# Product brief: autonomous mobile robot that carries racks from below

**Who and why**
- For firms that hire out warehouse robots for seasonal peaks. Units change sites often, get knocked and stepped on, and are repaired between hires.
- It drives under a wheeled rack, lifts it clear, carries it and sets it down.

**Racks and sites**
- Tunnel under the rack: 1000 mm wide, 290 mm high. Keep 40 mm free at each side and 20 mm above.
- Racks carry a code label under their middle; parking places have one on the floor.
- Indoor concrete, 5 to 40 °C, dusty. Ledges of 5 mm, short ramps of 5%.

**Targets**
- Payload 1500 kg, its centre within 100 mm of the deck's middle and up to 1100 mm above the floor.
- Rack wheels at least 25 mm off the floor, within 8 s.
- 1.2 m/s loaded, 1.5 m/s empty; turns on the spot under full load.
- Stops within 2 m, also on ramps and when power fails. Parks on a ramp.
- 8 hours on one charge.
- 200 lifts a day, 300 days a year, for eight years.
- Length up to 1450 mm. Mass up to 350 kg, for a van's tail lift.
- Withstands a foot on either end, 1000 N.

**Safety and service**
- Driverless truck rules (ISO 3691-4). People are detected on every side.
- A dead unit can be pushed by one person, and its deck lowered.
- One fitter changes the battery on site. Drive wheels and lift parts are changed in the workshop with hand tools.

**Business**
- 300 a year.
- Middle price: hirers compare purchase and repair cost together.
- The maker is a mid-sized builder of industrial vehicles. It machines, fabricates, paints and assembles, and has regional suppliers for castings, forgings, plastics, gears, extrusions and electronics.

**Design reasoning**

## What 1500 kg asks of a 263 mm body

The tunnel sets the envelope: 900 mm wide over the bumpers and 263 mm high leave 50 mm at each side and 27 mm above. A 60 mm stroke then raises the rack's wheels 263 + 60 − 290 = 33 mm.

With about 300 kg of robot, 1800 kg rolls. At 2% rolling drag that takes 350 N, and a 5% ramp adds 880 N. A stop at 1.0 m/s² down that ramp counts as 1.5 m/s², so the tyres must hold 1800 × 1.5 = 2.7 kN.

## Grip with and without a rack

| Choice | Option | Result |
|---|---|---|
| Wheels | Six on a rigid chassis | A drive wheel over a dip hangs between the castors |
| | Drives pressed down by springs | At a friction of 0.5 they need 5.4 kN; the empty robot weighs 2.9 kN and would rise off its castors |
| | **Each drive on a rocker with a front castor** | Wheel load follows the payload |
| Lift | Scissors, 600 mm arms, 80 mm closed | 15.4 kN / tan 7.7° = 114 kN of thrust to start |
| | Four trapezoidal screws | Self-locking: a dead deck stays up |
| | **Four ball screws** | Low friction, and the deck can sink; needs a brake |
| Keeping level | Four motors | One fault tilts the rack |
| | **One motor, one gear train** | The screws cannot part |

The rocker's pin lies 250 mm from the wheel and 235 mm from the castor. With a centred load each drive wheel carries 17.7 kN × 235/735 / 2 = 2.8 kN. Rubber stops allow 2.3° each way, or 10 mm at the wheel.

The chassis tips about these pins, 100 mm high. With the load 100 mm forward and 1100 mm up, and 250 kg of body, that happens near (1500 × 150 + 250 × 250)/(1500 × 1000) × 9.81 = 1.9 m/s². The drives therefore stop on a 1.0 m/s² ramp, and motors and spring brakes never brake together.

## Drive wheels

- **Needed at each 200 mm wheel:** 18 N m on the level and 62 N m up a ramp. Starting a turn on the spot takes an estimated 108 to 116 N m at a floor friction of 0.6.
- **Available:** a 3.2 N m motor through 16:1 gives 48 N m after losses, and 144 N m at peak. The reducer allows 120 N m, so the current limit stops there. Short ramps and turns draw on that reserve.
- **Bearings:** two 32008 taper roller bearings carry the wheel, so the reducer's shaft passes on torque only.
- **Castors:** 35 mm of trail helps the drives swing them round.

## Four screws round an open centre

The code readers need the middle, so the central gear runs on a 100 mm bearing round a hollow column. Screws at 225 and 300 mm from the centre lines are 375 mm out. Module 3 gears of 200 and 50 teeth fit that exactly: 3 × 250/2 = 375.

- **Force:** payload and moving parts need 15.4 kN. A 2.4 N m motor through 20:1 and a 5 mm lead could give 48 kN; the drive is limited to 18 kN, and 30 kN at peak.
- **Speed:** 12 mm/s, so 5 s for the stroke.
- **Holding:** the load puts 15.4 kN × 5 mm/(2π × 20) = 0.6 N m on the motor; its brake holds 4 N m.
- **Worst screw:** with the load 100 mm towards a corner it carries 5.9 kN, and 7.7 kN in a stop on a ramp. Screw and thrust bearing are rated 18.8 and 18.2 kN.
- **Side loads:** the plate floats 1 mm on the nut sleeves. Four 25 mm posts in lined bushes take the braking force.

## Plate where it carries, thin skin where it covers

At 300 a year, laser-cut plate and turned bar need no dedicated moulds. The rounded ends earn a tool, and vacuum forming keeps it simple.

| Pieces | Material | Process and what it asks |
|---|---|---|
| Floor, rails, webs, posts, rockers | S355, 6 to 20 mm | Laser, weld; important seats cut afterwards |
| Aprons, castor bridges, end frames | S235 | Laser; aprons and bridges bent |
| Lift base and plate | S355, 10 mm | Laser; seats faced |
| Gears | C45 | Hobbed; room for the hob to run out |
| Screw and hub housings, wheel shafts | C45 | Turned |
| Nut sleeves, guide housings | 6061 | Turned |
| Guide posts | C45 | Bar, ground and hard chromed |
| Side covers, fascias, shelves | 5052, 2 mm | Laser, bent |
| Hoods, lower covers | ABS, 3 mm | Vacuum formed; draft, round edges, routed seats |

Motors, reducers, bearings, ball screws, castors, tyres and electrical units are bought.

## Seeing people, stopping and moving a dead unit

Two 275° scanners hang at opposite corners and look out through a slot round the body. Scanners, bumper edges and four stop buttons report to one safety controller.

If power fails, the wheel drives let their motors coast and the spring brakes act alone: 2 × 4 N m × 16/0.1 m = 1.28 kN. With rolling drag that is 0.9 m/s². A key switch on a reserve battery frees either the wheels or the lift.

## Air and leads

Two filtered fans move about 20 m³/h each, which carries off some 130 W at a 10 K rise. Long leads run in two ducts on the lift's stop posts. Motor leads arch over to the rockers, and the upper reader's lead hangs in a loop for the stroke.

## Building and repairing it

The welded chassis comes first, then the complete lift, the rockers, electrics, top frame and side covers. Deck, battery, sensors and end covers follow.

- The 24 kg battery slides out behind a door with four screws.
- M16 bosses take jacking pins or hoist rings. A drive wheel then comes 30 mm off its shaft and drops through the floor.
- With deck and lift plate off, a ball screw is drawn upward once its lock nut is undone through a capped hole in the floor.
- The pinion comes out upward with its gearbox, the other gears only with the whole lift. That is the price of a flat gear train.

## Check against the brief

| Target | Verdict |
|---|---|
| Tunnel gaps, length | Met: 50 and 27 mm; 1300 mm. The larger battery's bay must add no more than 150 mm, and sprung castors may raise the empty body by 7 mm at most |
| Payload 1500 kg | Lift force met: 15.4 of 18 kN. The strength of lift plate, chassis and rockers must be worked out, with fatigue. Rear castors may reach 5.8 of their 6 kN in a stop; to be tested. Stronger ones must be chosen, for a load worked out with the floor's twist. Taller ones would need bridges reshaped to clear the cover's ledge, now 2 mm above them |
| Rack wheels 25 mm up in 8 s | Met: 33 mm, less a little give in the rubber; 5 s. Sprung rear castors must still leave 25 mm |
| Speed | Met: wheels allow 1.8 m/s; the safety controller reads speed and deck height, and must be set to hold travel to 1.2 m/s while the deck is raised; that limit isn't in the model yet |
| Turn on the spot | To be tested: up to 116 of 120 N m leaves hardly any reserve. On a grippier floor it misses, and can only start on an arc, so a reducer that allows the motor's 144 N m must be chosen |
| Stop in 2 m | Level: met, 1.3 m without power even from 1.5 m/s, plus brake delay. Ramp without power: (1.28 + 0.35 − 0.88)/1.8 = 0.42 m/s², which from 1.5 m/s would take 2.7 m. From 1.2 m/s, the loaded limit, it takes 1.2²/(2 × 0.42) = 1.7 m plus brake delay, but 2.3 m if the drag is only 1%. Brakes of 5 N m must be chosen: (1.6 + 0.18 − 0.88)/1.8 = 0.5 m/s² then takes 1.4 m plus delay; to be tested. Reversing down a ramp with the load to the rear, the tyres may slip at a friction of 0.5: the drives need a gentler ramp there, and 0.6 m/s² takes 1.2 m; to be tested |
| Climb and park on a ramp | Met on an even floor, with both drives pressed down: 62 of 120 N m to climb; 1.28 kN against 0.88 kN to hold. Missed on a twisted floor, where it may roll away |
| 8 hours | Missed with any reserve: 1920 Wh/240 W is 8 h only for a new battery run flat. Floor contacts allow top-ups. The battery must grow to 60 Ah: 48 × 60 × 2/3 = 1920 Wh leaves a third for age and reserve. At 36 kg that means two packs and a longer bay. Built like the present one they would add 163 mm, so denser ones must be chosen |
| 480,000 lifts | Screws and thrust bearings met: over 1.2 million at 5.9 kN. Gears and bushes to be tested |
| Mass 350 kg | Estimated at 300 kg, 312 kg with the larger battery but without its longer bay; to be weighed |
| Foot on an end | Scanner corners stand on steel pillars. The middle is ABS over a sheet shelf; to be tested, as are knocks. Each end's other corner is ABS alone, and needs such a pillar too, with a bracket on it |
| 5 mm ledges | To be tested. From rest the front castors need about 3.3 kN against 2.4 kN of drive, so it must arrive rolling; after a stop against one, the computer must back it off 300 mm and return at 0.5 m/s, which is still to be programmed. That brings 225 J, and lifting the front castors' 6 kN by 5 mm takes 30 J |
| Code labels | Both readers have a clear view; reading to be tested |
| People detected, ISO 3691-4 | Arranged for; to be assessed |
| Heat and dust | To be tested |
| Dead unit | Release provided; to be tested are the pushing force, about 110 N, and whether an empty deck sinks by its own weight. Its 0.7 kN puts only 0.03 N m on the motor, which friction may well hold, so a hand drive must be added |
| Service | Access met; times to be tested |
| Price | Not costed |

One more weak spot: the chassis rests on four points. On a twisted floor, a load at the corner of its permitted zone could unload one drive wheel. The other's brake gives 0.64 kN of the 0.88 kN that a ramp asks, so the rear castors must be sprung. Their travel has to be worked out, and the rack will lean more.

## A laden robot could still run away on a ramp

The model that follows still has rigid 6 kN rear castors, a 40 Ah battery, 4 N m wheel brakes, 120 N m reducers, two unsupported hood corners and no hand drive for the lift. All hold up its release.

design.py (build123d, millimetres) builds the pieces and their assembly, and ends with product, the parts list, where each made piece names the folder of its shop programs. Its other words: bodies: what moves as one, the first standing still; joins: how the copies of a body hold; joints: a tree, each at 0 in the pose drawn; stops: copies that meet at the end of a range; couples: gears, screws, belts and cables; rolls: how it runs on the floor; cables: drawn only; order: each copy with the way it comes from, and how far; show: about six seconds of the product at work; along: threaded on before the wire is fixed; carries: the load of its use; yearly: how many are made in a year; spec: the ratings, loads, sizes and flows of such a product; drives: what moves each axis; tools: tool points with their payload. Part 1 of 4:

FILE: design.py
"""Under-ride rack-lifting mobile robot, 1500 kg: differential drive on two rockers, four twin castors, four-screw lift. The front faces -y."""
import math
from functools import cache

from build123d import *


# Metric screws: pitch, tap drill, clearance hole, cap head, key, hole and body of the clinch nut
PITCH = {3: 0.5, 4: 0.7, 5: 0.8, 6: 1, 8: 1.25, 16: 2}
CORE = {3: 2.5, 4: 3.3, 5: 4.2, 6: 5, 8: 6.8, 16: 14}
CLEAR = {3: 3.4, 4: 4.5, 5: 5.5, 6: 6.6, 8: 9}
CAP_HEAD = {3: 5.5, 4: 7, 5: 8.5, 6: 10, 8: 13}
HEX_KEY = {3: 2, 4: 2.5, 5: 3, 6: 4, 8: 5}
CLINCH = {4: (5.4, 7.9), 5: (6.4, 8.7)}
SUNK = 2.24  # an ISO 10642 head is so many diameters across
SIDES = (-1, 1)
PLAY, TIGHT = 0.04, 0.02  # of a pilot or running fit, of a bearing's N7 or m6 seat
BUSH_OVER, SEAL_OVER = 0.06, 0.2  # a rolled bush and a seal in its rubber-covered steel case are sold so much larger than their seat


def quad(x, y):
    return [(i * x, j * y) for j in SIDES for i in SIDES]


def pair(x, y):
    return [(-x, y), (x, y)]


def ring(radius, count, start=0.0, centre=(0, 0)):
    turns = [math.radians(start + 360 * k / count) for k in range(count)]
    return [(centre[0] + radius * math.cos(a), centre[1] + radius * math.sin(a)) for a in turns]


def shifted(points, centre):
    return [(x + centre[0], y + centre[1]) for x, y in points]


def around(pattern, centres):
    return [p for centre in centres for p in shifted(pattern, centre)]


# Body
HALF_W, HALF_L, CORNER, CORNER_R = 435, 635, 58, 25  # the chassis' outer face, on which covers and bumper lie
SPLIT = 449  # side covers meet the end covers here
GAP = 0.5  # each side of a seam
COVER_Z, LEDGE_Z, HOOD_Z, TOP_Z, RIM_Z = 52, 143, 188, 252, 260
ABS_WALL, SHEET, DRAFT = 3, 2, 1.5
PANEL = ABS_WALL + 0.2  # as formed, the lower covers' wall is so thick under nuts
BOND = 0.18  # a glue line
WAIST_Y, WAIST_CORNER, WAIST_TOP = 562, 44, 187.5  # back wall of the scanner slot
WAIST_NEAR, WAIST_FAR = 378, 414  # along each side it starts narrow at the scanner, which sees past it
WAIST_END, WAIST_SILL = 297, 151  # the wall ends beside the scanner, all but a low sill
HOOD_EDGE, BROW_Y, BROW_X, BROW_SLOPE, FACET_SLOPE = 10, 604, 296, 22, 17
ARCH_FOOT, ARCH_HEAD, ARCH_Z = 294, 178, 232
FASCIA_Y, FASCIA_TOE, FASCIA_WING, FASCIA_TOP = 625, 10, 300, 237
FASCIA_SCREWS, FASCIA_SCREW_Z = (258, 284), 222  # along each wing, behind the hood
CAMERA_AT, CAMERA_Z, WINDOW_L, WINDOW_H = 111, 208, 92, 28
LENSES = [(-22, 8), (8, 7), (20, 8)]  # place and diameter
LIGHT_L, LIGHT_H, LIGHT_Z, LIGHT_LEDS = 500, 15, 162, 28
DIFFUSER, LIGHT_BOARD = (540, 28, 8.6), (534, 28)
LIGHT_SEAT, LIGHT_WALL = (550, 29, 8.5), 2.4  # the formed wall varies, so the diffuser's seat is routed
LIGHT_POCKET, LIGHT_PLUG_X = (494, 10, 5), 192.5
LIGHT_SCREWS = pair(260, 0) + [(-87.5, 9.5), (87.5, -9.5)]
STOP_X, STOP_Z, STOP_HOLE, RESET_X, RESET_Z, RESET_HOLE = 404, 99, 22.25, 323, 95, 19.25
SCANNER, SCANNER_Z, SCANNER_HOLE = (366, -572), 216, 92
SCANNER_SCREWS = shifted([(-24, -18), (22, -18), (22, 40)], SCANNER)
SCANNER_JACKS, SCANNER_LIFT = shifted(SCANNER_SCREWS, (0, 10)), 2  # a set screw pushes beside each screw that pulls: they level the scan plane across this gap
DISPLAY_X, DISPLAY_Z, DISPLAY = 414, 202, (36, 16)
HOOD_SCREWS, RIB_SCREW = pair(243, -470), (344, -524)
COVER_SCREW_X, COVER_SCREW_Z = 270, 64
COVER_SCREW_Y, SIDE_SCREW_Y = 480, (-410, -125, 125, 410)
COVER_PLAY, COVER_SEAT_Z, COVER_SIDE_HOLE = 0.3, 77, 5.5  # the band that lies on the apron is routed inside, with play at the sides
DOOR_X, DOOR_SCREW_IN, DOOR_SCREW_Z, DOOR_TAB, CORNER_SCREW_X = WAIST_END, 14, 122, (52, 24, 3), 350  # the middle of the rear lower cover is the battery's door
SWITCHES_Z, SWITCHES_AT, KNOB_D = 211, 36, 34  # isolator, power button and brake release stand in the rear fascia
BUMPER_Z, BUMPER_H, RAIL_DEPTH, RAIL_WEB, RAIL_LIP, EDGE_DEPTH = 36, 30, 7, 2, 3.5, 15
RAIL_NOTCH_X, RAIL_NOTCH = 31, 16
RAIL_BARB, RAIL_BARB_AT = 0.8, 5.5  # hold the rubber's foot
BUMPER_SCREW_X, BUMPER_SCREW_Y = (-320, -110, 110, 320), (90, 520)
BUMPER_LEAD_X, BUMPER_LEAD_Z, BUMPER_PLUG, BUMPER_THREAD = 60, 41, 10, 12  # the edge plugs into a socket in the apron
SHELF_X, SHELF_SCREW_X, SHELF_SCREW_Z, SHELF_WAYS, GROMMET_HOLE = 290, (-200, 0, 200), 222, pair(178, -492), 35
ANTENNA, BRACKET_X, BRACKET_SCREW_X, BRACKET_SCREW_Z = (0, -530), (306, 400), (320, 388), 236
BRACKET_T, BRACKET_BACK, BRACKET_RIB, BRACKET_BOSS = 6, 10, 12, 9

# Deck
DECK_W, DECK_L, DECK_T, MAT_T = 800, 880, 6, 3
DECK_Z = RIM_Z - DECK_T
RECESS_D, CONE_D, MAT_HOLE = 284, 137, 20
DECK_HOLES = quad(138, 122) + quad(248, 248) + pair(277, 0) + [(0, y) for y in (-350, -185, 185, 350)]
HATCH, HATCH_SIZE = (-302, 164), (160, 135)
HATCH_SCREWS = shifted(quad(68, 56), HATCH)
INSERT_T, INSERT_SCREWS = 2, ring(120, 4)
CONE_DEPTH, CONE_FLOOR, READER_SCREWS = 34, 62, pair(21, 0)
RIM_X, RIM_W, RIM_SCREW_Y = 403, 35, (-400, 0, 400)
SKIRT_X, SKIRT_Y, SKIRT_Z, SKIRT_T = DECK_W / 2 - 1, DECK_L / 2 - 1, 194, 3  # flush with the deck, so that no edge shears past the rim

# Chassis
FLOOR_Z, FLOOR_T, WEB_T, WEB_TOP = 22, 8, 6, 138
BED = FLOOR_Z + FLOOR_T
RAIL_X = HALF_W - WEB_T
WEB_Y, WEB_TABS, TAB_L, TAB_DEEP, TAB_PLAY = 386, (-385, -100, 100, 385), 40, 7, 0.2
APRON_T, APRON_TOP = 4, 75
TONGUE_Y, TONGUE_R = 540, 12  # each side rail sweeps down to the apron's height and runs on as a tongue, which carries a rear castor's moment
FRAME_Y, FRAME_Z, FRAME_FOOT, FRAME_LEG, FRAME_SCREWS = SPLIT - WEB_T, 191, 90, (353, 372), [(380, 112), (412, 112)]
PILLAR_X, PILLAR_T, PILLAR_Y, PILLAR_TOP = 360, 8, 511, 213  # in the scanner's blind sector; it takes a foot on the hood's corner straight down to the chassis
PILLAR_FACE, PILLAR_JACK, JACK_L = PILLAR_X + PILLAR_T, (PILLAR_X + PILLAR_T / 2, 9 - PILLAR_Y), 25  # a set screw in the bracket is run down on to it, and takes up the weldment's error
LEDGE_SCREWS, LEDGE_FLANGE = [(-466, 130), (-500, 130)], 21
EYES, EYE_THREAD, EYE_D, EYE_L, EYE_SPIGOT = pair(413, 100), 16, 32, 18, 26  # along each side rail, for a jacking pin or a hoist ring
CASTOR_X, CASTOR_Y, CASTOR_H, CASTOR_D, TRAIL = 255, 485, 130, 80, 35  # the long trail lets the drives swing the laden castors round in a turn on the spot
CASTOR_WHEEL_IN, CASTOR_WHEEL_OUT, CASTOR_TREAD = 5, 35, 12  # each twin wheel's faces from the fork's middle, and its tread's thickness
CASTOR_HOLES = quad(30, 40)  # the usual 80 x 60 pattern of a 100 x 85 plate
BRIDGE_X, BRIDGE_SLOPE, BRIDGE_END, BRIDGE_T, SEAT_T = 96, 36, 88, 8, 15  # a rear castor's bridge runs from the rear web to so far behind the castor
WELL, WELL_TOP, WELL_NECK, WELL_PLAY = 87, 108, 84, (4, 5)  # the guard round a front castor: half its width, its top, its opening, its room in the floor

# Drive: lengths along the hub count outward from the rocker beam's inner face
AXLE_Z, WHEEL_W = 100, 50
RIM_D, BAND_T, BAND_TIGHT = 150, 4, 0.2  # seat of a press-on tyre 200 x 50 - 150
# The chassis tips about the rockers' pins: with the load's centre at its limits, at 3.0 m/s2 under 500 kg and at 2.0 under 1500 kg. No stop comes near that.
# With the deck raised the drives stop on a ramp of 1.0 m/s2, which counts as 1.5 down a slope of 5%. Without power they let the motors coast,
# and the spring brakes alone stop it, at 1.7 m/s2 under 500 kg and at 0.9 under 1500 kg. Motors and brakes never brake together.
BEAM_X, BEAM_T, PIVOT_Y, ROCK = 305, 20, -250, 2.3
PIN_D, BOSS_D, BOSS_X, BOSS_L = 30, 50, 300, 70
LUG_T, LUG_W, LUG_X, LUG_TOP = 12, 60, (285.5, 372.5), 133
SOLE_X, SOLE_Z, SOLE_TOP, SADDLE_Z, SOLE_PAD = (306, 408), BED - 0.5, 47, 62, (112, 70)  # the pivot block's inner lug overhangs a corner gear
SOLE_SCREWS, SOLE_DOWELS = [(x, s * 18) for x in (317, 397) for s in SIDES], [(332, 0), (397, 0)]
BUFFER_X, BUFFER_Y, BUFFER_D, BUFFER_H = 313, (-348, 85), 20, 20
GUARD_R, GUARD_X, GUARD_LEG, GUARD_SCREWS = 108, (BEAM_X + BEAM_T, 387), (426, 123), pair(78, 0)  # low down the mudguard reaches out to the side rail
HUB_PILOT, HUB_FLANGE, HUB_END, HUB_SCREWS = 80, 18, 52, ring(50, 4, 45)  # the hub's flange lies between beam and reducer
HUB_D, HUB_NOSE, REDUCER_SQUARE, REDUCER_PILOT = 118, 79, 84, 3
HUB_WEB, TAPER_W = (19.5, 23.5), 19  # between the two 32008 bearings
SHAFT_FLANGE, WHEEL_FACE, WHEEL_DISC, WHEEL_CIRCLE = (53, 61), 81, 8, 31  # the wheel is free of its shaft after 30 mm, 13 short of the side rail
KM8, MB8 = (40, 58, 9), (62, 1.25, 6, 17.5)  # DIN 981 nut: thread, outside, width; DIN 5406 washer: outside, thickness, its tab's width and radius
KM2, MB2 = (15, 25, 5), (28, 1, 4, 6)
WHEEL_SCREWS = ring(WHEEL_CIRCLE, 6)
OUTPUT_D, OUTPUT_L, REDUCER_L, DRIVE_RATIO = 20, 40, 90, 16
MOTOR_SQUARE, MOTOR_PILOT, MOTOR_SHAFT, MOTOR_SCREWS = 80, 70, 19, ring(45, 4, 45)  # the usual 80 mm servo flange
DRIVE_STACK, LIFT_STACK, BRAKE_L, ENCODER_L = 85, 75, 33, 22
WHEEL_X = BEAM_X + WHEEL_FACE - WHEEL_W / 2

# Lift
STROKE, OVERRUN, LEAD, LIFT_RATIO = 60, 1, 5, 8
MODULE, CENTRAL_TEETH, CORNER_TEETH, PINION_TEETH, BACKLASH = 3, 200, 50, 20, 0.15
GEAR_Z, GEAR_W, CENTRAL_W = 34, 10, 9
LIFT_SCREWS = quad(225, 300)
PINION_Y = -MODULE * (CENTRAL_TEETH + PINION_TEETH) / 2
BASE_Z, BASE_T, PLATE_T = 47, 10, 10
BASE_TOP, PLATE_Z = BASE_Z + BASE_T, DECK_Z - PLATE_T
SPOT, TROUGH_Y = 0.5, 56  # depth of the faced seats in base and plate; the drive motors swing in two troughs of the base
SPACERS, DOWELS = quad(135, 330) + quad(270, 218) + quad(288, 364), [(95, -348), (-95, 348)]
PAD_Z, PAD_D, TRACK_D = BED - 1.5, 22, 616  # the floor is faced after welding under spacers and central gear
SERVICE_HOLE, SERVICE_CAP = 40, 7  # each ball screw's lock nut is undone through a capped hole in the floor
DOWEL_L, DOWEL_SEAT, DOWEL_FIT, DOWEL_HOLE = 35, 7.97, 8.02, 8.2
COLUMN_PILOT, COLUMN_SCREWS, COLUMN_FOOT, COLUMN_BEARING_Z = 70, ring(42.5, 4, 45), 31, 33
HOUSING_PILOT, HOUSING_D, HOUSING_SCREWS, HOUSING_FLANGE = 56, 94, ring(39, 4, 45), 8
SMALL_Z, THRUST_Z, LARGE_Z, SHOULDER_Z, SCREW_TOP = 49, 66, 77, 92, 224  # the stepped bore, from below
GEAR_BORE, SCREW_FOOT, GEAR_SEAT_Z, NUT_Z, NUT_FLANGE = KM2[0], 30.5, 38, 116, 12
NUT_SCREWS = [ring(32.5, 8)[k] for k in (0, 1, 3, 4, 5, 7)]  # DIN 69051 flange of a 32 x 5 ball nut
SLEEVE_D, SLEEVE_BORE, SLEEVE_FLOAT, SLEEVE_PAD_T = 79, 45, 1, 4  # the plate floats on the sleeves, so the nuts take no side load
TIES, TIE_SINK, TIE_PLAY = ring(32, 2, 90), 3, 0.5  # two shoulder screws tie each sleeve to the plate, and keep its nut from turning
TIE_D, TIE_L, TIE_M, TIE_THREAD, TIE_HEAD = 8, 10, 6, 11, (13, 5.5)  # ISO 7379
GUIDES, GUIDE_D, GUIDE_PILOT, GUIDE_SCREWS, GUIDE_TOP = quad(225, 150), 25, 44, ring(30.5, 3, 90), 182
GUIDE_FLANGE, GUIDE_PLAY = 74, 0.06
POST_FLANGE, POST_SEAT, POST_WEB, POST_GRIP, POST_TIGHT = 58, 1.5, 8, 26, 0.04  # each guide post is pressed into a flanged socket
COLLAR_Z, COLLAR_T, STOP_POSTS, STOP_POST_D = 66, 8, quad(271, 245), 25
GEAR_COVER_T, GEAR_COVER_X, GEAR_COVER_SCREWS = 1, (58, 272), [(x, s * 64) for x in (198, 260) for s in SIDES]  # the reducer's flange swings past its end
GREASE_PORT = (-283, 100)  # over the central gear's teeth, which carry the grease to the other five
DUCT_X, DUCT_Z, DUCT_SIDE, DUCT_L = STOP_POSTS[-1][0] + STOP_POST_D / 2, 208, 25, 560  # on the stop posts
GEARBOX_SCREWS, GEARBOX_AXIS, GEARBOX_L = quad(52, 28), 78, 70
MAST, MAST_SCREWS, SWITCH_Z, FLAG_SCREWS = (200, 220), [(228, 209), (228, 231)], 140, [(231, 206), (247, 206)]
FLOOR_READER_SCREWS = [(0, -48), (0, 48)]

# Electrics: place of the centre, size of the case
TRAY_X, TRAY_T, CONTROL_Y, POWER_Y = 178, 6, (-284, -62), (62, 180)
TRAY_TOP = BASE_TOP + TRAY_T
CONTROL_SCREWS, POWER_SCREWS = pair(169, -73) + pair(169, -273), pair(169, 73) + pair(169, 169)
COMPUTER, COMPUTER_SIZE = (-80, -215), (130, 110, 55)
SAFETY, SAFETY_SIZE = (85, -235), (110, 70, 75)
RADIO, RADIO_SIZE = (-95, -108), (80, 60, 28)
BOARD, BOARD_SIZE, BOARD_HOLES, BOARD_POST = (80, -138), (150, 100), quad(69, 44), 10
BOARD_PLUGS = {name: (x, y) for y, row in ((-38, ("right fan", "computer", "safety", "front light", "bus")), (38, ("battery", "rear light", "low switch", "high switch", "supply")))
               for x, name in zip(range(-48, 49, 24), row)} | {"left fan": (-64, -18)}
DRIVES, DRIVE_SIZE = [(-128, 121), (128, 121), (-56, 121)], (40, 100, 85)  # left, right, lift
BLOCK, BLOCK_SIZE = (36, 121), (70, 100, 45)
ISOLATOR_SIZE = (56, 44, 55)
FUSE, FUSE_SIZE = (-346, 170), (50, 40, 32)
STAND_Z, STAND_T, STAND_W, STAND_Y = 160, 3, 74, (122, 205, 240)  # holds the fuses and the grease nipple close under the hatch
STAND_SCREWS, NIPPLE = shifted(pair(24, 228), (FUSE[0], 0)), (FUSE[0], 134)
CONTACTOR, CONTACTOR_SIZE = (-357, 315), (50, 70, 65)
CONVERTERS, CONVERTER_SIZE = [(357, 180), (357, 305)], (50, 110, 40)
CHOPPER, CHOPPER_SIZE = (-363, -166), (50, 90, 60)
BRAKES, BRAKES_SIZE = (365, -166), (50, 90, 60)
RESERVE, RESERVE_SIZE = (365, -332), (50, 86, 70)
FOOT_T, FOOT_REACH, SOCKET_H = 5, 6, 10
BATTERY_X, BATTERY_Y, BATTERY_TOP, BATTERY_SCREWS = 148, (214, 540), 180, pair(110, 551)
BATTERY_WAY, DOCK, DOCK_SIZE = BATTERY_X + 12, (0, 199), (130, 28, 60)  # it slides in from the rear, on to its socket
BATTERY_TRAY_SCREWS = pair(60, 290) + pair(60, 355)
CHARGER, CHARGER_SIZE = (0, 505), (150, 70)
CHARGER_SCREWS = shifted(quad(60, 44), CHARGER)
VENTS, VENT_D = pair(185, 95), 57  # along each side rail: a fan draws air in at one, and the other side's air leaves by the other
FAN_SIDE, FAN_T, FAN_SCREWS = 60, 25, quad(25, 25)  # the usual 60 mm fan
FILTER_SIDE, FILTER_T, FILTER_SCREWS = 80, 6, quad(35.75, 35.75)  # the usual 80 mm guard, outside on the side cover


def feet(size):
    """The two screws of a bought case, on a diagonal of its foot."""
    return [(s * (size[0] / 2 + FOOT_REACH), s * (size[1] / 2 - 10)) for s in SIDES]


CONTROL_FEET = shifted(feet(COMPUTER_SIZE), COMPUTER) + shifted(feet(SAFETY_SIZE), SAFETY) + shifted(feet(RADIO_SIZE), RADIO)
POWER_FEET = [p for at in DRIVES for p in shifted(feet(DRIVE_SIZE), at)] + shifted(feet(BLOCK_SIZE), BLOCK)
DOCK_FEET = shifted(feet(DOCK_SIZE), DOCK)
FUSE_FEET = shifted(feet(FUSE_SIZE), FUSE)
FLOOR_CASES = [(CONTACTOR, CONTACTOR_SIZE), (CHOPPER, CHOPPER_SIZE), (BRAKES, BRAKES_SIZE), (RESERVE, RESERVE_SIZE), *[(at, CONVERTER_SIZE) for at in CONVERTERS]]
FLOOR_FEET = [p for at, size in FLOOR_CASES for p in shifted(feet(size), at)]

UP, DOWN, LOW = (0, 0, 1), (0, 0, -1), (Align.CENTER, Align.CENTER, Align.MIN)
HIGH = (Align.CENTER, Align.CENTER, Align.MAX)


# ---------------------------------------------------------------- features that many pieces share

def tan(degrees):
    return math.tan(math.radians(degrees))


def facing(origin, way, across=None):
    """A place whose z points along way."""
    way = Vector(way).normalized()
    level = Vector(UP).cross(way)
    return Plane(origin, x_dir=across or (level if level.length > 0.01 else (1, 0, 0)), z_dir=way).location


def level(points, z, way=UP):
    return [facing((x, y, z), way) for x, y in points]


def plan(out=0.0, back=SPLIT):
    """Outline of the front end, so far outside the chassis' face, from the left side round to the right."""
    w, l, c = HALF_W + out, HALF_L + out, CORNER + out * (2 - math.sqrt(2))
    return [(-w, -back), (-w, c - l), (c - w, -l), (w - c, -l), (w, c - l), (w, -back)]


def strip(points, t, r):
    """Section of bent sheet: t thick to the left of the points, r inside the bends."""
    line = [Vector(p) for p in points]
    lefts = [(b - a).normalized().rotate(Axis.Z, 90) for a, b in zip(line, line[1:])]
    turns = list(zip([lefts[0], *lefts], [*lefts, lefts[-1]]))
    other = [p + (a + b) * (t / (1 + a.dot(b))) for p, (a, b) in zip(line, turns)]
    with BuildSketch() as section:
        Polygon(*other, *reversed(line), align=None)
        for p, q, (a, b) in list(zip(line, other, turns))[1:-1]:
            outer, inner = (p, q) if a.cross(b).Z > 0 else (q, p)
            fillet(section.vertices().sort_by_distance(inner)[0], r)
            fillet(section.vertices().sort_by_distance(outer)[0], r + t)
    return upright(section.sketch)


def upright(sketch):
    return Sketch([f if f.normal_at().Z > 0 else -f for f in sketch.faces()])


def rounded(points, radius):
    """A polygon with round corners; a third number on a point is its own radius."""
    with BuildSketch() as outline:
        Polygon(*[p[:2] for p in points], align=None)
        for p in points:
            if r := p[2] if len(p) > 2 else radius:
                fillet(outline.vertices().sort_by_distance((*p[:2], 0))[0], r)
    return upright(outline.sketch)


def mirrored(half):
    """The whole outline from its right half, which runs upward."""
    return [*half, *[(-p[0], *p[1:]) for p in reversed(half)]]


def chamfered(points, edge):
    """(diameter, z) points round a half section as (radius, z), with a lead-in at each outside corner."""
    line = [Vector(d / 2, z) for d, z in points]
    corners = list(zip([line[-1], *line], line, [*line[1:], line[0]]))
    sense = sum(p.cross(b).Z for _, p, b in corners)
    out = []
    for a, p, b in corners:
        square = abs((p - a).dot(b - p)) < 1e-6 and min((p - a).length, (b - p).length) > 2 * edge
        if edge and p.X > 0 and square and (p - a).cross(b - p).Z * sense > 0:
            out += [p + (a - p).normalized() * edge, p + (b - p).normalized() * edge]
        else:
            out.append(p)
    return [(p.X, p.Y) for p in out]


def turned(points, edge=0.5):
    with BuildSketch(Plane.XZ) as section:
        Polygon(*chamfered(points, edge), align=None)
    return section.sketch


def steps(*rows):
    """(diameter, z from, z to) rows as points of a half section."""
    return [point for d, a, b in rows for point in ((d, a), (d, b))]


def tube(bore, outside, z0, z1, edge=0.5):
    return turned(steps((outside, z0, z1), (bore, z1, z0)), edge)


def drilled(places, d, depth=None):
    """So deep, or right through."""
    with Locations(*places):
        Cylinder(d / 2, depth or 2 * RIM_Z, align=HIGH if depth else Align.CENTER, mode=Mode.SUBTRACT)


def tapped(places, m, depth):
    """Blind thread; the tap drill goes three pitches further."""
    drilled(places, m, depth)
    drilled(places, CORE[m], depth + 3 * PITCH[m])


def sunk(places, m):
    with Locations(*places):
        CounterSinkHole(CLEAR[m] / 2, SUNK * m / 2, counter_sink_angle=90)


def keyway(bore, width, depth, z0, z1):
    """DIN 6885 keyway in a hub, towards +x."""
    with Locations((0, 0, z0)):
        Box(bore / 2 + depth, width, z1 - z0, align=(Align.MIN, Align.CENTER, Align.MIN), mode=Mode.SUBTRACT)


def teeth(count):
    """Outline of an involute spur gear of 20 degrees, with a tooth on +x."""
    pitch = MODULE * count / 2
    base, tip, root = pitch * math.cos(math.radians(20)), pitch + MODULE, pitch - 1.25 * MODULE
    involute = lambda r: math.sqrt(r * r - base * base) / base - math.acos(base / r)
    half = lambda r: (math.pi * MODULE / 2 - BACKLASH) / (2 * pitch) + involute(pitch) - involute(max(r, base))
    at = lambda r, a: (r * math.cos(a), r * math.sin(a))
    foot, edges = max(root, base), []
    for k in range(count):
        a, b = 2 * math.pi * k / count, 2 * math.pi * (k + 1) / count
        for s in SIDES:
            edges.append(Edge.make_three_point_arc(*[at(r, a + s * half(r)) for r in (foot, (foot + tip) / 2, tip)]))
            if root < base:
                edges.append(Edge.make_line(at(root, a + s * half(base)), at(base, a + s * half(base))))
        edges.append(Edge.make_three_point_arc(at(tip, a - half(tip)), at(tip, a), at(tip, a + half(tip))))
        edges.append(Edge.make_three_point_arc(at(root, a + half(root)), at(root, (a + b) / 2), at(root, b - half(root))))
    return upright(Face(Wire(edges)))


def meshing(centre, count):
    """The angle at which a gear there falls into the central gear's teeth."""
    line = math.degrees(math.atan2(centre[1], centre[0]))
    return (line + 180 - (0.5 - line * CENTRAL_TEETH / 360) * 360 / count) % (360 / count)


# ---------------------------------------------------------------- covers: the front end's; the rear has the same, turned half round, with its lower cover in three

def wall_place(x, y, z, way, foot=APRON_TOP):
    """A place on a drafted wall whose foot passes through x, y."""
    way = Vector(way).normalized()
    return facing(Vector(x, y, z) - way * (z - foot) * tan(DRAFT), way + Vector(0, 0, tan(DRAFT)))


def corner_place(x, z, foot=APRON_TOP):
    (x0, y0), side = plan(ABS_WALL)[3], math.copysign(1, x)
    return wall_place(x, y0 + abs(x) - x0, z, (side, -1, 0), foot)


def wing_place(side, along, z):
    """On the outer face of the fascia's left or right wing."""
    way = Vector(side, tan(FASCIA_TOE), 0).normalized()
    return facing(Vector(0, -FASCIA_Y, z) + way * along, (side * tan(FASCIA_TOE), -1, 0))


def waist_x(y):
    """The slot's back wall along the right side."""
    return (WAIST_NEAR + WAIST_FAR) / 2 + y * (WAIST_FAR - WAIST_NEAR) / (2 * SPLIT)


def front_places(x, z):
    return [wall_place(s * x, -HALF_L - ABS_WALL, z, (0, -1, 0)) for s in SIDES]


COVER_PLACES, DOOR_PLACES, CORNER_PLACES = front_places(COVER_SCREW_X, COVER_SCREW_Z), front_places(DOOR_X - DOOR_SCREW_IN, DOOR_SCREW_Z), front_places(CORNER_SCREW_X, COVER_SCREW_Z)
FLANK_PLACES = [wall_place(s * (HALF_W + ABS_WALL), -COVER_SCREW_Y, COVER_SCREW_Z, (s, 0, 0)) for s in SIDES]
STOP_PLACES = [corner_place(s * STOP_X, STOP_Z) for s in SIDES]
RESET_PLACE = front_places(RESET_X, RESET_Z)[1]
LIGHT_PLACE = wall_place(0, LIGHT_WALL - WAIST_Y, LIGHT_Z, (0, -1, 0), LEDGE_Z)  # on the diffuser's seat
DISPLAY_PLACE = corner_place(DISPLAY_X, DISPLAY_Z, HOOD_Z)
SCANNER_CUT = [SCANNER[0] + s * SCANNER_HOLE / 2 for s in SIDES]  # the ledge is open at full width behind the scanner, so the cover slides off past it
ARCH = mirrored([(ARCH_FOOT + 30, HOOD_Z - 20, 0), (ARCH_FOOT + 30, HOOD_Z, 0), (ARCH_FOOT, HOOD_Z, 60), (ARCH_HEAD, ARCH_Z, 40)])
LIGHT_SLOT = (LIGHT_L + 0.6, LIGHT_H + 0.6)
FORM_PAST = 20  # the formed sheet runs so far past the trim lines


@cache
def lower_cover_form(inset):
    """The lower cover as a solid: its outside, which the hollow tool forms, or with the wall as inset, its inside."""
    back, foot = SPLIT - 2 * FORM_PAST, COVER_Z - FORM_PAST
    far, near, front, corner = WAIST_FAR - inset, WAIST_NEAR - inset, WAIST_Y - inset, WAIST_CORNER - inset * (2 - math.sqrt(2))
    with BuildPart() as skirt:
        with BuildSketch(Plane.XY.offset(foot)):
            Polygon(*plan(ABS_WALL - inset, back), align=None)
        extrude(amount=LEDGE_Z - inset - foot)
        draft(skirt.faces().filter_by(Axis.Z, reverse=True), Plane.XY.offset(APRON_TOP), DRAFT)
        fillet([e for e in skirt.edges() if foot + 1 < e.center().Z < LEDGE_Z - 10 and e.center().Y < -back - 50], 15 - inset)
        fillet([e for e in skirt.edges().group_by(Axis.Z)[-1] if e.center().Y < -back - 10], 6 - inset)
    with BuildPart() as waist:
        with BuildSketch(Plane.XY.offset(LEDGE_Z - FORM_PAST / 2)):
            Polygon((-far, -back - 16), (-far, corner - front), (corner - far, -front), (near - corner, -front), (near, corner - front), (near, -back - 16), align=None)
        extrude(amount=WAIST_TOP + FORM_PAST - LEDGE_Z)
        draft(waist.faces().filter_by(Axis.Z, reverse=True), Plane.XY.offset(LEDGE_Z), DRAFT)
        fillet([e for e in waist.edges() if LEDGE_Z < e.center().Z < WAIST_TOP and e.center().Y < -back - 50], 15 - inset)
    with BuildPart() as form:
        add([skirt.part, waist.part])
        foot_edges = form.faces().filter_by(Plane.XY).sort_by_distance((0, -WAIST_Y - 30, LEDGE_Z))[0].inner_wires()[0].edges()
        fillet([e for e in foot_edges if e.center().Y < -back - 30], 3.5 + inset)
    return form.part


def scanner_opening():
    with BuildSketch() as opening:
        add(rounded([*[(x, SCANNER[1], 0) for x in SCANNER_CUT], *[(x, FORM_PAST - SPLIT) for x in reversed(SCANNER_CUT)]], 8))
        with Locations(SCANNER):
            Circle(SCANNER_HOLE / 2)
    return opening.sketch


def sill_opening():
    with BuildSketch() as opening:
        with Locations((WAIST_END, 2 - WAIST_Y)):
            RectangleRounded(40, 20, 8, align=(Align.MIN, Align.CENTER))
    return opening.sketch


def cover_seat():
    """The apron's outline, with play at the sides and corners."""
    return rounded([(x + math.copysign(COVER_PLAY, x), y) for x, y in plan(0, SPLIT - 1.5 * FORM_PAST)], 12)


def cover_holes(*screws):
    return [(STOP_PLACES, STOP_HOLE), ([RESET_PLACE], RESET_HOLE), (FLANK_PLACES, COVER_SIDE_HOLE), *[(places, CLEAR[4]) for places in screws]]


FRONT_HOLES, REAR_HOLES = cover_holes(COVER_PLACES), cover_holes(COVER_PLACES, DOOR_PLACES, CORNER_PLACES)
DOOR_SPAN, LEFT_SPAN, RIGHT_SPAN = (GAP - DOOR_X, DOOR_X - GAP), (DOOR_X + GAP, HALF_L), (-HALF_L, -DOOR_X - GAP)


@cache
def lower_cover_shell():
    with BuildPart() as cover:
        add(lower_cover_form(0))
        with Locations((0, -SPLIT - GAP, COVER_Z)):
            Box(2 * HALF_L, HALF_L, WAIST_TOP - COVER_Z, align=(Align.CENTER, Align.MAX, Align.MIN), mode=Mode.INTERSECT)
        add(lower_cover_form(ABS_WALL), mode=Mode.SUBTRACT)
        with BuildSketch(Plane.XY.offset(COVER_SEAT_Z)):
            add(cover_seat())
        extrude(amount=-COVER_SEAT_Z, mode=Mode.SUBTRACT)
        for z, opening in ((LEDGE_Z - 2 * ABS_WALL, scanner_opening()), (WAIST_SILL, sill_opening())):
            with BuildSketch(Plane.XY.offset(z)):
                add(opening)
            extrude(amount=WAIST_TOP - COVER_Z, mode=Mode.SUBTRACT)
        with BuildSketch(Plane(LIGHT_PLACE)):
            SlotOverall(*LIGHT_SLOT)
        extrude(amount=2 * ABS_WALL, mode=Mode.SUBTRACT)
        with BuildSketch(Plane(LIGHT_PLACE)):
            RectangleRounded(*LIGHT_SEAT)
        extrude(amount=-ABS_WALL, mode=Mode.SUBTRACT)
    return cover.part


def lower_cover(holes, span=(-HALF_L, HALF_L)):
    """The shell with its holes, cut to a span of x."""
    with BuildPart() as cover:
        add(lower_cover_shell())
        for places, d in holes:
            drilled([p * Pos(0, 0, 1) for p in places], d, 2 * ABS_WALL)
        with Locations((sum(span) / 2, -HALF_L, 0)):
            Box(span[1] - span[0], HALF_L, RIM_Z, align=LOW, mode=Mode.INTERSECT)
    return cover.part


@cache
def make_lower_cover():
    return lower_cover(FRONT_HOLES)


@cache
def make_battery_door():
    return lower_cover(REAR_HOLES, DOOR_SPAN)


@cache
def make_rear_left_cover():
    return lower_cover(REAR_HOLES, LEFT_SPAN)


@cache
def make_rear_right_cover():
    return lower_cover(REAR_HOLES, RIGHT_SPAN)


@cache
def make_door_tab():
    """Bonded behind a rear corner cover; the door lies on it and is screwed to it."""
    length, height, thick = DOOR_TAB
    with BuildPart() as tab:
        with BuildSketch():
            with Locations((DOOR_SCREW_IN, 0)):
                RectangleRounded(length, height, 3)
        extrude(amount=-thick)
        drilled([(0, 0)], 4)
    return tab.part


@cache
def hood_form(inset):
    """The hood as a solid: flat top, sloping brow and two corner facets, all edges round."""
    foot, crease = HOOD_Z - FORM_PAST - HOOD_EDGE, Vector(HALF_W + ABS_WALL - BROW_X, BROW_Y - SPLIT, 0).normalized()
    with BuildPart() as core:
        with BuildSketch(Plane.XY.offset(foot)):
            Polygon(*plan(ABS_WALL - HOOD_EDGE, SPLIT - FORM_PAST), align=None)
        extrude(amount=TOP_Z - HOOD_EDGE - foot)
        draft(core.faces().filter_by(Axis.Z, reverse=True), Plane.XY.offset(HOOD_Z), DRAFT)
        slopes = [((0, -BROW_Y), (0, -1), BROW_SLOPE), *[((s * BROW_X, -BROW_Y), (s * crease.Y, -crease.X), FACET_SLOPE) for s in SIDES]]
        for (x, y), (u, v), angle in slopes:
            split(bisect_by=Plane((x, y, TOP_Z), z_dir=(u * tan(angle), v * tan(angle), 1)).offset(-HOOD_EDGE), keep=Keep.BOTTOM)
        offset(amount=HOOD_EDGE - inset, kind=Kind.ARC)
    return core.part


@cache
def make_hood():
    with BuildPart() as hood:
        add(hood_form(0))
        with Locations((0, -SPLIT - GAP, HOOD_Z)):
            Box(2 * HALF_L, HALF_L, RIM_Z - HOOD_Z, align=(Align.CENTER, Align.MAX, Align.MIN), mode=Mode.INTERSECT)
        add(hood_form(ABS_WALL), mode=Mode.SUBTRACT)
        with BuildSketch(Plane.XZ.offset(HALF_L - 5)):  # the cameras look out under this arch
            add(rounded(ARCH, 0))
        extrude(amount=15, mode=Mode.SUBTRACT)
        with BuildSketch(Plane(DISPLAY_PLACE)):  # the scanner's display is read through it
            RectangleRounded(*DISPLAY, 3)
        extrude(amount=2 * ABS_WALL, both=True, mode=Mode.SUBTRACT)
        drilled(level(HOOD_SCREWS, TOP_Z + 1), CLEAR[4], 2 * ABS_WALL)
        drilled(level([RIB_SCREW], TOP_Z + 1), CLEAR[5], 2 * ABS_WALL)
    return hood.part


FASCIA_PLACES = [wing_place(s, along, FASCIA_SCREW_Z) for s in SIDES for along in FASCIA_SCREWS]
CAMERA_PLACES = [wing_place(s, CAMERA_AT, CAMERA_Z) for s in SIDES]
CAMERA_FOOT_X, CAMERA_FOOT_AT, ANTENNA_SCREWS = (-22.5, 22.5), -18, pair(27, 0)
CAMERA_SCREWS = [(at * Pos(x, 0, CAMERA_FOOT_AT)).position for at in CAMERA_PLACES for x in CAMERA_FOOT_X]
ISOLATOR_PLACE, POWER_PLACE, RELEASE_PLACE = wing_place(1, CAMERA_AT, SWITCHES_Z), wing_place(-1, SWITCHES_AT, SWITCHES_Z), wing_place(1, SWITCHES_AT, SWITCHES_Z)
ISOLATOR_THREADS = [facing((s * 18, HOOD_Z + SHEET - SWITCHES_Z, -40), (0, -1, 0)) for s in SIDES]
ISOLATOR_SCREWS = [tuple((ISOLATOR_PLACE * at).position)[:2] for at in ISOLATOR_THREADS]
SHELF_FEET = [(p.X, p.Y) for p in CAMERA_SCREWS] + shifted(ANTENNA_SCREWS, ANTENNA) + ISOLATOR_SCREWS


def fascia_blank():
    tips = [wing_place(s, FASCIA_WING, 0).position for s in SIDES]
    with BuildPart() as fascia:
        with BuildSketch(Plane.XY.offset(HOOD_Z)):
            add(strip([tips[0], (0, -FASCIA_Y), tips[1]], SHEET, SHEET))
        extrude(amount=FASCIA_TOP - HOOD_Z)
        drilled(FASCIA_PLACES, CLEAR[4], SHEET)
    return fascia.part


@cache
def make_front_fascia():
    with BuildPart() as fascia:
        add(fascia_blank())
        with BuildSketch(*[Plane(at) for at in CAMERA_PLACES]):
            SlotOverall(WINDOW_L + 1, WINDOW_H + 1)
        extrude(amount=-SHEET, mode=Mode.SUBTRACT)
    return fascia.part


@cache
def make_rear_fascia():
    with BuildPart() as fascia:
        add(fascia_blank())
        with BuildSketch(Plane(CAMERA_PLACES[0])):  # slots for the speaker
            with GridLocations(9, 0, 9, 1):
                SlotOverall(22, 4, rotation=90)
        extrude(amount=-SHEET, mode=Mode.SUBTRACT)
        for at, d in ((ISOLATOR_PLACE, KNOB_D + 1), (POWER_PLACE, RESET_HOLE), (RELEASE_PLACE, STOP_HOLE)):
            drilled([at], d, SHEET)
    return fascia.part


@cache
def make_camera_window():
    with BuildPart() as window:
        with BuildSketch():
            SlotOverall(WINDOW_L, WINDOW_H)
        extrude(amount=3)
        for x, d in LENSES:
            drilled([(x, 0)], d)
    return window.part


@cache
def make_diffuser():
    length, height, thick = DIFFUSER
    with BuildPart() as diffuser:
        with BuildSketch():
            RectangleRounded(length, height, 4)
        extrude(amount=-thick)
        with BuildSketch():
            SlotOverall(LIGHT_L, LIGHT_H)
        extrude(amount=LIGHT_WALL + 1)
        with BuildSketch(Plane.XY.offset(-thick)):
            SlotOverall(*LIGHT_POCKET[:2])
        extrude(amount=LIGHT_POCKET[2], mode=Mode.SUBTRACT)
        drilled(LIGHT_SCREWS[:2], 3)
        drilled(level(LIGHT_SCREWS[2:], -thick, DOWN), 3, thick)
    return diffuser.part


SHELF_PLACES = [facing((x, -SPLIT - SHEET, SHELF_SCREW_Z), (0, -1, 0)) for x in SHELF_SCREW_X]


@cache
def make_shelf():
    """Carries cameras, antenna, fascia and hood."""
    bend, top = 2 * SHEET, TOP_Z - ABS_WALL
    tab_from, tab_to = FASCIA_SCREWS[0] - 12, FASCIA_SCREWS[1] + 10
    edge = lambda s, along, back: tuple((wing_place(s, along, 0) * Pos(0, 0, -SHEET - back)).position)[:2]
    right = [(0, -FASCIA_Y + (SHEET + bend + 2) / math.cos(math.radians(FASCIA_TOE))), edge(1, tab_from, bend + 2), edge(1, tab_from, bend), edge(1, tab_to, bend),
             edge(1, tab_to, bend + 8), (SHELF_X - 12, -SPLIT - 60), (SHELF_X - 12, -SPLIT)]
    with BuildPart() as shelf:
        with BuildSketch(Plane.YZ):
            add(strip([(-FASCIA_Y, HOOD_Z), (-SPLIT, HOOD_Z), (-SPLIT, top), (-SPLIT - 34, top)], SHEET, SHEET))
        extrude(amount=HALF_W, both=True)
        with BuildSketch():
            Polygon(*mirrored(right)[:-1], align=None)
        extrude(amount=RIM_Z, mode=Mode.INTERSECT)
        for s in SIDES:
            with BuildSketch(Plane(wing_place(s, (tab_from + tab_to) / 2, 0) * Rot(0, 90, 0))):
                add(strip([(SHEET, FASCIA_TOP - 3), (SHEET, HOOD_Z), (SHEET + bend + 1, HOOD_Z)], SHEET, SHEET))
            extrude(amount=(tab_to - tab_from) / 2, both=True)
        drilled([at * Pos(0, 0, -SHEET) for at in FASCIA_PLACES] + level(HOOD_SCREWS, top), CLINCH[4][0], SHEET)
        drilled(SHELF_PLACES, CLEAR[5], SHEET)
        drilled(level(SHELF_WAYS, HOOD_Z + SHEET), GROMMET_HOLE, SHEET)
        with Locations(*level(SHELF_FEET, HOOD_Z, DOWN)):  # flush, so that the lower cover slides out under them
            CounterSinkHole(CLEAR[3] / 2, SUNK * 1.5, SHEET + 1, 90)
    return shelf.part


BRACKET_Z, BRACKET_TOP, BRACKET_FACE = SCANNER_Z + SCANNER_LIFT, TOP_Z - ABS_WALL, -SPLIT - BRACKET_BACK
BRACKET_BED, BRACKET_NOSE, RIB_END = BRACKET_Z + BRACKET_T, SCANNER[1] - 26, RIB_SCREW[1] - 8
BOSS_SIDE, BOSS_END = PILLAR_JACK[0] + BRACKET_BOSS, PILLAR_JACK[1] - BRACKET_BOSS
BRACKET_PLACES = [facing((x, BRACKET_FACE, BRACKET_SCREW_Z), (0, -1, 0)) for x in BRACKET_SCREW_X]


def bracket_outline():
    left, right = BRACKET_X
    return rounded([(left, -SPLIT, 0), (left, BRACKET_NOSE), (right, BRACKET_NOSE), (right, -SPLIT, 0)], 10)


def bracket_rib():
    """The back wall with the rib and the set screw's boss on it, seen from above."""
    (left, right), a, b = BRACKET_X, RIB_SCREW[0] - BRACKET_RIB / 2, RIB_SCREW[0] + BRACKET_RIB / 2
    return rounded([(left, -SPLIT), (left, BRACKET_FACE), (a, BRACKET_FACE, 8), (a, RIB_END, 4), (b, RIB_END, 4), (b, BOSS_END, 8), (BOSS_SIDE, BOSS_END, 4), (BOSS_SIDE, BRACKET_FACE, 8),
                    (right, BRACKET_FACE), (right, -SPLIT)], 0)


@cache
def make_scanner_bracket():
    """The scanner hangs under it, and the hood's corner lies on its rib. Its two countersunk screws centre it on the end frame, and it stands on the scanner pillar."""
    with BuildPart() as bracket:
        for outline, top in ((bracket_outline(), BRACKET_BED), (bracket_rib(), BRACKET_TOP)):
            with BuildSketch(Plane.XY.offset(BRACKET_Z)):
                add(outline)
            extrude(amount=top - BRACKET_Z)
        with Locations(*BRACKET_PLACES):
            CounterSinkHole(CLEAR[6] / 2, SUNK * 3, BRACKET_BACK + 1, 90)
        drilled(SCANNER_SCREWS, CLEAR[5])
        drilled(SCANNER_JACKS, 5)
        drilled([PILLAR_JACK], 8)
        tapped(level([RIB_SCREW], BRACKET_TOP), 5, 10)
    return bracket.part


LEDGE_PLACES = [facing((PILLAR_FACE + SHEET, y, z), (1, 0, 0)) for y, z in LEDGE_SCREWS]


@cache
def make_ledge_plate():
    """Stays on the scanner pillar, and fills the lower cover's ledge behind the scanner."""
    edge, nose = SCANNER_CUT[1] - 2, SCANNER[1] + SCANNER_HOLE / 2
    with BuildPart() as plate:
        with BuildSketch(Plane.XZ.offset(SPLIT + 1)):
            add(strip([(edge, LEDGE_Z), (PILLAR_FACE, LEDGE_Z), (PILLAR_FACE, LEDGE_Z - LEDGE_FLANGE)], SHEET, SHEET))
        extrude(amount=-SCANNER[1] - SPLIT)
        with BuildSketch():
            Polygon((PILLAR_X, nose), (PILLAR_FACE + 12, nose), (edge, nose - 20), (edge, -SPLIT), (PILLAR_X, -SPLIT), align=None)
        extrude(amount=RIM_Z, mode=Mode.INTERSECT)
        drilled(LEDGE_PLACES, CLEAR[4], SHEET)
    return plate.part


SIDE_X = HALF_W + SHEET
SIDE_PLACES = [facing((SIDE_X, y, COVER_SCREW_Z), (1, 0, 0)) for y in SIDE_SCREW_Y]
VENT_PLACES, FILTER_PLACES = [[facing((SIDE_X, y, z), (1, 0, 0)) for y, z in points] for points in (VENTS, around(FILTER_SCREWS, VENTS))]
RIM_SCREWS = [(RIM_X + 13, y) for y in RIM_SCREW_Y]
WAIST_PLANE = Plane((waist_x(0), 0, 0), x_dir=(2 * SPLIT, WAIST_NEAR - WAIST_FAR, 0), z_dir=(WAIST_NEAR - WAIST_FAR, -2 * SPLIT, 0))  # square to the slot's back wall


@cache
def make_lower_side_cover():
    """Side wall, floor and back wall of the slot."""
    with BuildPart() as cover:
        with BuildSketch(Plane.XZ):
            add(strip([(SIDE_X, COVER_Z), (SIDE_X, LEDGE_Z), (WAIST_NEAR - 10, LEDGE_Z)], SHEET, SHEET))
        extrude(amount=SPLIT, both=True)
        split(bisect_by=Plane(WAIST_PLANE.origin, z_dir=WAIST_PLANE.x_dir).offset(SHEET + 1))
        with BuildSketch(WAIST_PLANE):
            add(strip([(SHEET + 2, LEDGE_Z), (0, LEDGE_Z), (0, WAIST_TOP)], SHEET, SHEET))
        extrude(amount=SPLIT + 10, both=True)
        Box(2 * HALF_L, 2 * (SPLIT - GAP), 2 * RIM_Z, mode=Mode.INTERSECT)
        for places, d in ((SIDE_PLACES, CLEAR[5]), (VENT_PLACES, FILTER_SIDE - 10), (FILTER_PLACES, CLEAR[4])):
            drilled(places, d, SHEET)
    return cover.part


@cache
def make_upper_side_cover():
    """Roof of the slot, side wall and the flange under the rim."""
    with BuildPart() as cover:
        with BuildSketch(Plane.XZ):
            add(strip([(WAIST_NEAR - 10, HOOD_Z), (SIDE_X, HOOD_Z), (SIDE_X, TOP_Z), (RIM_X + 1, TOP_Z)], SHEET, SHEET))
        extrude(amount=SPLIT - GAP, both=True)
        with BuildSketch(Plane.XY.offset(HOOD_Z)):
            Polygon((0, -SPLIT), (WAIST_NEAR - SHEET, -SPLIT), (WAIST_FAR - SHEET, SPLIT), (0, SPLIT), align=None)
        extrude(amount=SHEET, mode=Mode.SUBTRACT)
        drilled(level(RIM_SCREWS, TOP_Z), CLINCH[4][0], SHEET)
    return cover.part


BUMPER_PLACES = [facing((x, -HALF_L - RAIL_WEB, BUMPER_Z), (0, -1, 0)) for x in BUMPER_SCREW_X]
BUMPER_PLACES += [facing((s * (HALF_W + RAIL_WEB), -y, BUMPER_Z), (s, 0, 0)) for s in SIDES for y in BUMPER_SCREW_Y]
BUMPER_LEAD = facing((BUMPER_LEAD_X, -HALF_L - RAIL_WEB, BUMPER_LEAD_Z), (0, -1, 0))
EDGE_SOCKET, EDGE_SOCKET_DEEP = BUMPER_LEAD * Pos(0, 0, -RAIL_WEB - APRON_T), 14  # on the apron's inner face


def bumper_band(inner, outer, height, mode=Mode.ADD):
    with BuildSketch(Plane.XY.offset(BUMPER_Z)) as band:
        add(strip(plan(outer, GAP), outer - inner, CORNER_R + inner))
    extrude(band.sketch, height / 2, both=True, mode=mode)


@cache
def make_bumper_rail():
    with BuildPart() as rail:
        bumper_band(0, RAIL_DEPTH, BUMPER_H)
        bumper_band(RAIL_WEB, RAIL_BARB_AT, BUMPER_H - 2 * RAIL_LIP, Mode.SUBTRACT)
        bumper_band(RAIL_WEB + 1, RAIL_DEPTH + 1, BUMPER_H - 2 * (RAIL_LIP + RAIL_BARB), Mode.SUBTRACT)
        with BuildSketch(Plane.XY.offset(BUMPER_Z)):  # a screwdriver levers the edge out here
            with Locations(*pair(RAIL_NOTCH_X, -HALF_L - RAIL_WEB - 5.5)):
                RectangleRounded(RAIL_NOTCH, 10, 3)
        extrude(amount=-BUMPER_H, mode=Mode.SUBTRACT)
        drilled(BUMPER_PLACES, CLEAR[4], RAIL_WEB)
        drilled([BUMPER_LEAD], BUMPER_PLUG + 1, RAIL_WEB)
    return rail.part

@cache
def make_bumper_edge():
    """Rubber switching edge, bought to length with its plug moulded on."""
    with BuildPart() as edge:
        bumper_band(RAIL_WEB, EDGE_DEPTH, BUMPER_H - 2 * RAIL_LIP)
        outside = strip(plan(EDGE_DEPTH + 1, 0), 2, CORNER_R + EDGE_DEPTH - 1)
        fillet([e for e in edge.edges().filter_by(Plane.XY) if outside.distance_to((e.center().X, e.center().Y, 0)) < 0.01], 7)
        bumper_band(RAIL_BARB_AT, RAIL_DEPTH, BUMPER_H, Mode.SUBTRACT)
        bumper_band(RAIL_BARB_AT, RAIL_DEPTH, BUMPER_H - 2 * (RAIL_LIP + RAIL_BARB))  # its neck
        bumper_band(RAIL_WEB - 1, RAIL_WEB + 3, 10, Mode.SUBTRACT)  # clears the rail's screws
        bumper_band(RAIL_DEPTH + 1, EDGE_DEPTH - 3, 10, Mode.SUBTRACT)  # switching chamber
        with Locations(BUMPER_LEAD * Pos(0, 0, 3.2)):
            Cylinder(BUMPER_PLUG / 2, 15, align=HIGH)
    return edge.part


# ---------------------------------------------------------------- deck

def deck_blank(thickness):
    with BuildPart() as blank:
        with BuildSketch():
            RectangleRounded(DECK_W, DECK_L, 3)
            Circle(RECESS_D / 2, mode=Mode.SUBTRACT)
            with Locations(HATCH):
                RectangleRounded(*HATCH_SIZE, 5, mode=Mode.SUBTRACT)
        extrude(amount=thickness)
    return blank.part


@cache
def make_deck():
    with BuildPart() as deck:
        add(deck_blank(DECK_T))
        sunk(level(DECK_HOLES, DECK_T), 8)
    return deck.part


@cache
def make_deck_mat():
    with BuildPart() as mat:
        add(deck_blank(MAT_T))
        drilled(DECK_HOLES, MAT_HOLE)
    return mat.part


@cache
def make_skirt():
    """Half of the rib and finger guard under the deck's edge."""
    with BuildPart() as skirt:
        with BuildSketch():
            add(strip([(-SKIRT_X + SKIRT_T, -SKIRT_Y), (SKIRT_X, -SKIRT_Y), (SKIRT_X, SKIRT_Y)], SKIRT_T, 2 * SKIRT_T))
        extrude(amount=DECK_Z - SKIRT_Z)
    return skirt.part


@cache
def make_hatch():
    with BuildPart() as hatch:
        with BuildSketch():
            with Locations(HATCH):
                RectangleRounded(HATCH_SIZE[0] - 2, HATCH_SIZE[1] - 2, 4)
        extrude(amount=SHEET)
        drilled(HATCH_SCREWS, CLEAR[4])
    return hatch.part


INSERT_LINE = [(14, -CONE_DEPTH), (CONE_FLOOR / 2, -CONE_DEPTH), (CONE_D / 2 - 1, 0), (RECESS_D / 2 - 2, 0)]  # its underside
INSERT_R = 3


@cache
def make_centre_insert():
    with BuildPart() as insert:
        with BuildSketch(Plane.XZ):
            add(strip(INSERT_LINE, INSERT_T, INSERT_R))
        revolve(axis=Axis.Z)
        drilled(INSERT_SCREWS, CLEAR[4])
        drilled(READER_SCREWS, CLEAR[3])
    return insert.part


# ---------------------------------------------------------------- chassis weldment and top frame

CASTORS = quad(CASTOR_X, CASTOR_Y)
BUFFERS = [(s * BUFFER_X, y) for s in SIDES for y in BUFFER_Y]
PIVOT_SCREWS, PIVOT_DOWELS, PIVOT_PADS = [[(s * x, PIVOT_Y + y) for s in SIDES for x, y in points] for points in (SOLE_SCREWS, SOLE_DOWELS, [(sum(SOLE_X) / 2 - 1, 0)])]
FLOOR_THREADS = {8: PIVOT_SCREWS, 6: SPACERS + BUFFERS, 5: STAND_SCREWS, 4: FLOOR_FEET + CHARGER_SCREWS}
READER_HOLE = 56


@cache
def floor_blank():
    with BuildPart() as floor:
        with BuildSketch():
            add(rounded([*plan()[1:5], *[(-x, -y) for x, y in plan()[1:5]]], CORNER_R))
            with Locations(*CASTORS[:2]):  # the front castors and their guards swing in these with the rockers
                RectangleRounded(*[2 * (WELL + play) for play in WELL_PLAY], 6, mode=Mode.SUBTRACT)
            with Locations(*CASTORS[2:]):
                Circle(84, mode=Mode.SUBTRACT)
            with Locations(*pair(HALF_W, 0)):  # the mudguards stand in these; a wheel is drawn off its shaft, and drops out
                RectangleRounded(2 * (HALF_W - GUARD_X[0] + 1.5), 2 * GUARD_R + 10, 3, mode=Mode.SUBTRACT)
            Circle(READER_HOLE / 2, mode=Mode.SUBTRACT)  # the code reader looks down here
            with Locations(CHARGER):
                RectangleRounded(CHARGER_SIZE[0] + 2, CHARGER_SIZE[1] + 2, 6, mode=Mode.SUBTRACT)
            with Locations(*[(x, s * WEB_Y) for x in WEB_TABS for s in SIDES]):
                RectangleRounded(TAB_L + 2 * TAB_PLAY, WEB_T + 2 * TAB_PLAY, 0.2, mode=Mode.SUBTRACT)
        extrude(amount=FLOOR_T)
    return floor.part


@cache
def make_floor():
    with BuildPart() as floor:
        add(floor_blank())
        with BuildSketch(Plane.XY.offset(FLOOR_T)):
            for points, d in (([(0, 0)], TRACK_D), (SPACERS, PAD_D)):
                with Locations(*points):
                    Circle(d / 2)
        extrude(amount=PAD_Z - BED, mode=Mode.SUBTRACT)
        with BuildSketch(Plane.XY.offset(FLOOR_T)):  # only skimmed: the rockers carry the robot by these
            with Locations(*PIVOT_PADS):
                RectangleRounded(*SOLE_PAD, 9)
        extrude(amount=SOLE_Z - BED, mode=Mode.SUBTRACT)
        drilled(DOWELS + PIVOT_DOWELS, DOWEL_SEAT)
        drilled(LIFT_SCREWS, SERVICE_HOLE)
        for m, holes in FLOOR_THREADS.items():
            drilled(holes, m)
    return floor.part


SIDE_RAIL_THREADS = {5: [(y, COVER_SCREW_Z) for y in SIDE_SCREW_Y], 4: [p for y in BUMPER_SCREW_Y for p in pair(y, BUMPER_Z)] + around(FAN_SCREWS + FILTER_SCREWS, VENTS)}
RIGHT_RAIL = facing((RAIL_X, 0, 0), (1, 0, 0))
FLANK_THREADS = [RIGHT_RAIL.inverse() * at * Pos(0, 0, -ABS_WALL) for at in (FLANK_PLACES[1], Rot(0, 0, 180) * FLANK_PLACES[0])]


@cache
def make_side_rail():
    """The left one is the right one turned half round."""
    with BuildPart() as rail:
        with BuildSketch():
            add(rounded(mirrored([(TONGUE_Y, BED, 0), (TONGUE_Y, APRON_TOP, 0), (FRAME_Y, APRON_TOP, TONGUE_R), (FRAME_Y, WEB_TOP)]), 4))
        extrude(amount=WEB_T)
        drilled(pair(PIVOT_Y, AXLE_Z), PIN_D + 6)  # the rocker's pin goes in through the front one
        drilled([(WHEEL_CIRCLE, AXLE_Z)], 22)  # the wheel's screws go in here, one by one
        drilled(VENTS, VENT_D)
        drilled(EYES, EYE_SPIGOT + 0.4)
        for m, holes in SIDE_RAIL_THREADS.items():
            drilled(holes, m)
        drilled(FLANK_THREADS, 4, WEB_T + 1)
    return rail.part


@cache
def make_lifting_boss():
    """Welded into the side rail between web and frame post; it takes an M16 jacking pin or swivel hoist ring."""
    with BuildPart() as boss:
        revolve(turned(steps((EYE_D, -EYE_L, 0), (EYE_SPIGOT, 0, WEB_T - GAP), (0, WEB_T - GAP, -EYE_L))), Axis.Z)
        drilled([(0, 0)], EYE_THREAD)
    return boss.part


def cross_web(notches):
    tabs = [p for x in WEB_TABS[2:] for p in ((x - TAB_L / 2, BED, 0), (x - TAB_L / 2, BED - TAB_DEEP, 1), (x + TAB_L / 2, BED - TAB_DEEP, 1), (x + TAB_L / 2, BED, 0))]
    top = [p for x0, x1, z in notches for p in ((x1, WEB_TOP, 3), (x1, z), *([(x0, z), (x0, WEB_TOP, 3)] if x0 else []))]
    with BuildPart() as web:
        with BuildSketch():
            add(rounded(mirrored([*tabs, (RAIL_X - 7, BED, 0), (RAIL_X, BED + 7, 0), (RAIL_X, WEB_TOP, 0), *top]), 6))
        extrude(amount=WEB_T)
    return web.part


@cache
def make_front_web():
    return cross_web([(BEAM_X - 6, BEAM_X + BEAM_T + 6, 88), (0, 46, 90)])  # passes the rockers and the lift motor


@cache
def make_rear_web():
    return cross_web([(0, BATTERY_WAY, BASE_TOP)])  # carries the battery tray


@cache
def make_frame_post():
    with BuildPart() as post:
        with BuildSketch():
            add(rounded([(PILLAR_FACE, BED, 0), (RAIL_X - 7, BED, 0), (RAIL_X, BED + 7, 0), (RAIL_X, WEB_TOP, 0), (PILLAR_FACE, WEB_TOP)], 4))
        extrude(amount=WEB_T)
        drilled(FRAME_SCREWS, 6)
    return post.part


@cache
def make_scanner_pillar():
    """With web, frame post and side rail it makes a closed box. The end frame's leg comes down into its slot."""
    web, (front, back), slot = -WEB_Y - WEB_T / 2, (-SPLIT - 3, 1 - FRAME_Y), FRAME_FOOT - 4
    with BuildPart() as pillar:
        with BuildSketch():
            add(rounded([(web - 7, BED, 0), (web, BED + 7, 0), (web, WEB_TOP, 0), (back, WEB_TOP), (back, slot), (front, slot), (front, PILLAR_TOP), (-PILLAR_Y, PILLAR_TOP, 2), (-PILLAR_Y, BED, 0)], 4))
        extrude(amount=PILLAR_T)
        drilled(LEDGE_SCREWS, 4)
    return pillar.part


APRON_THREADS = [at * Pos(0, 0, -ABS_WALL) for at in COVER_PLACES + CORNER_PLACES] + [at * Pos(0, 0, -RAIL_WEB) for at in BUMPER_PLACES if at.position.Y < -TONGUE_Y]
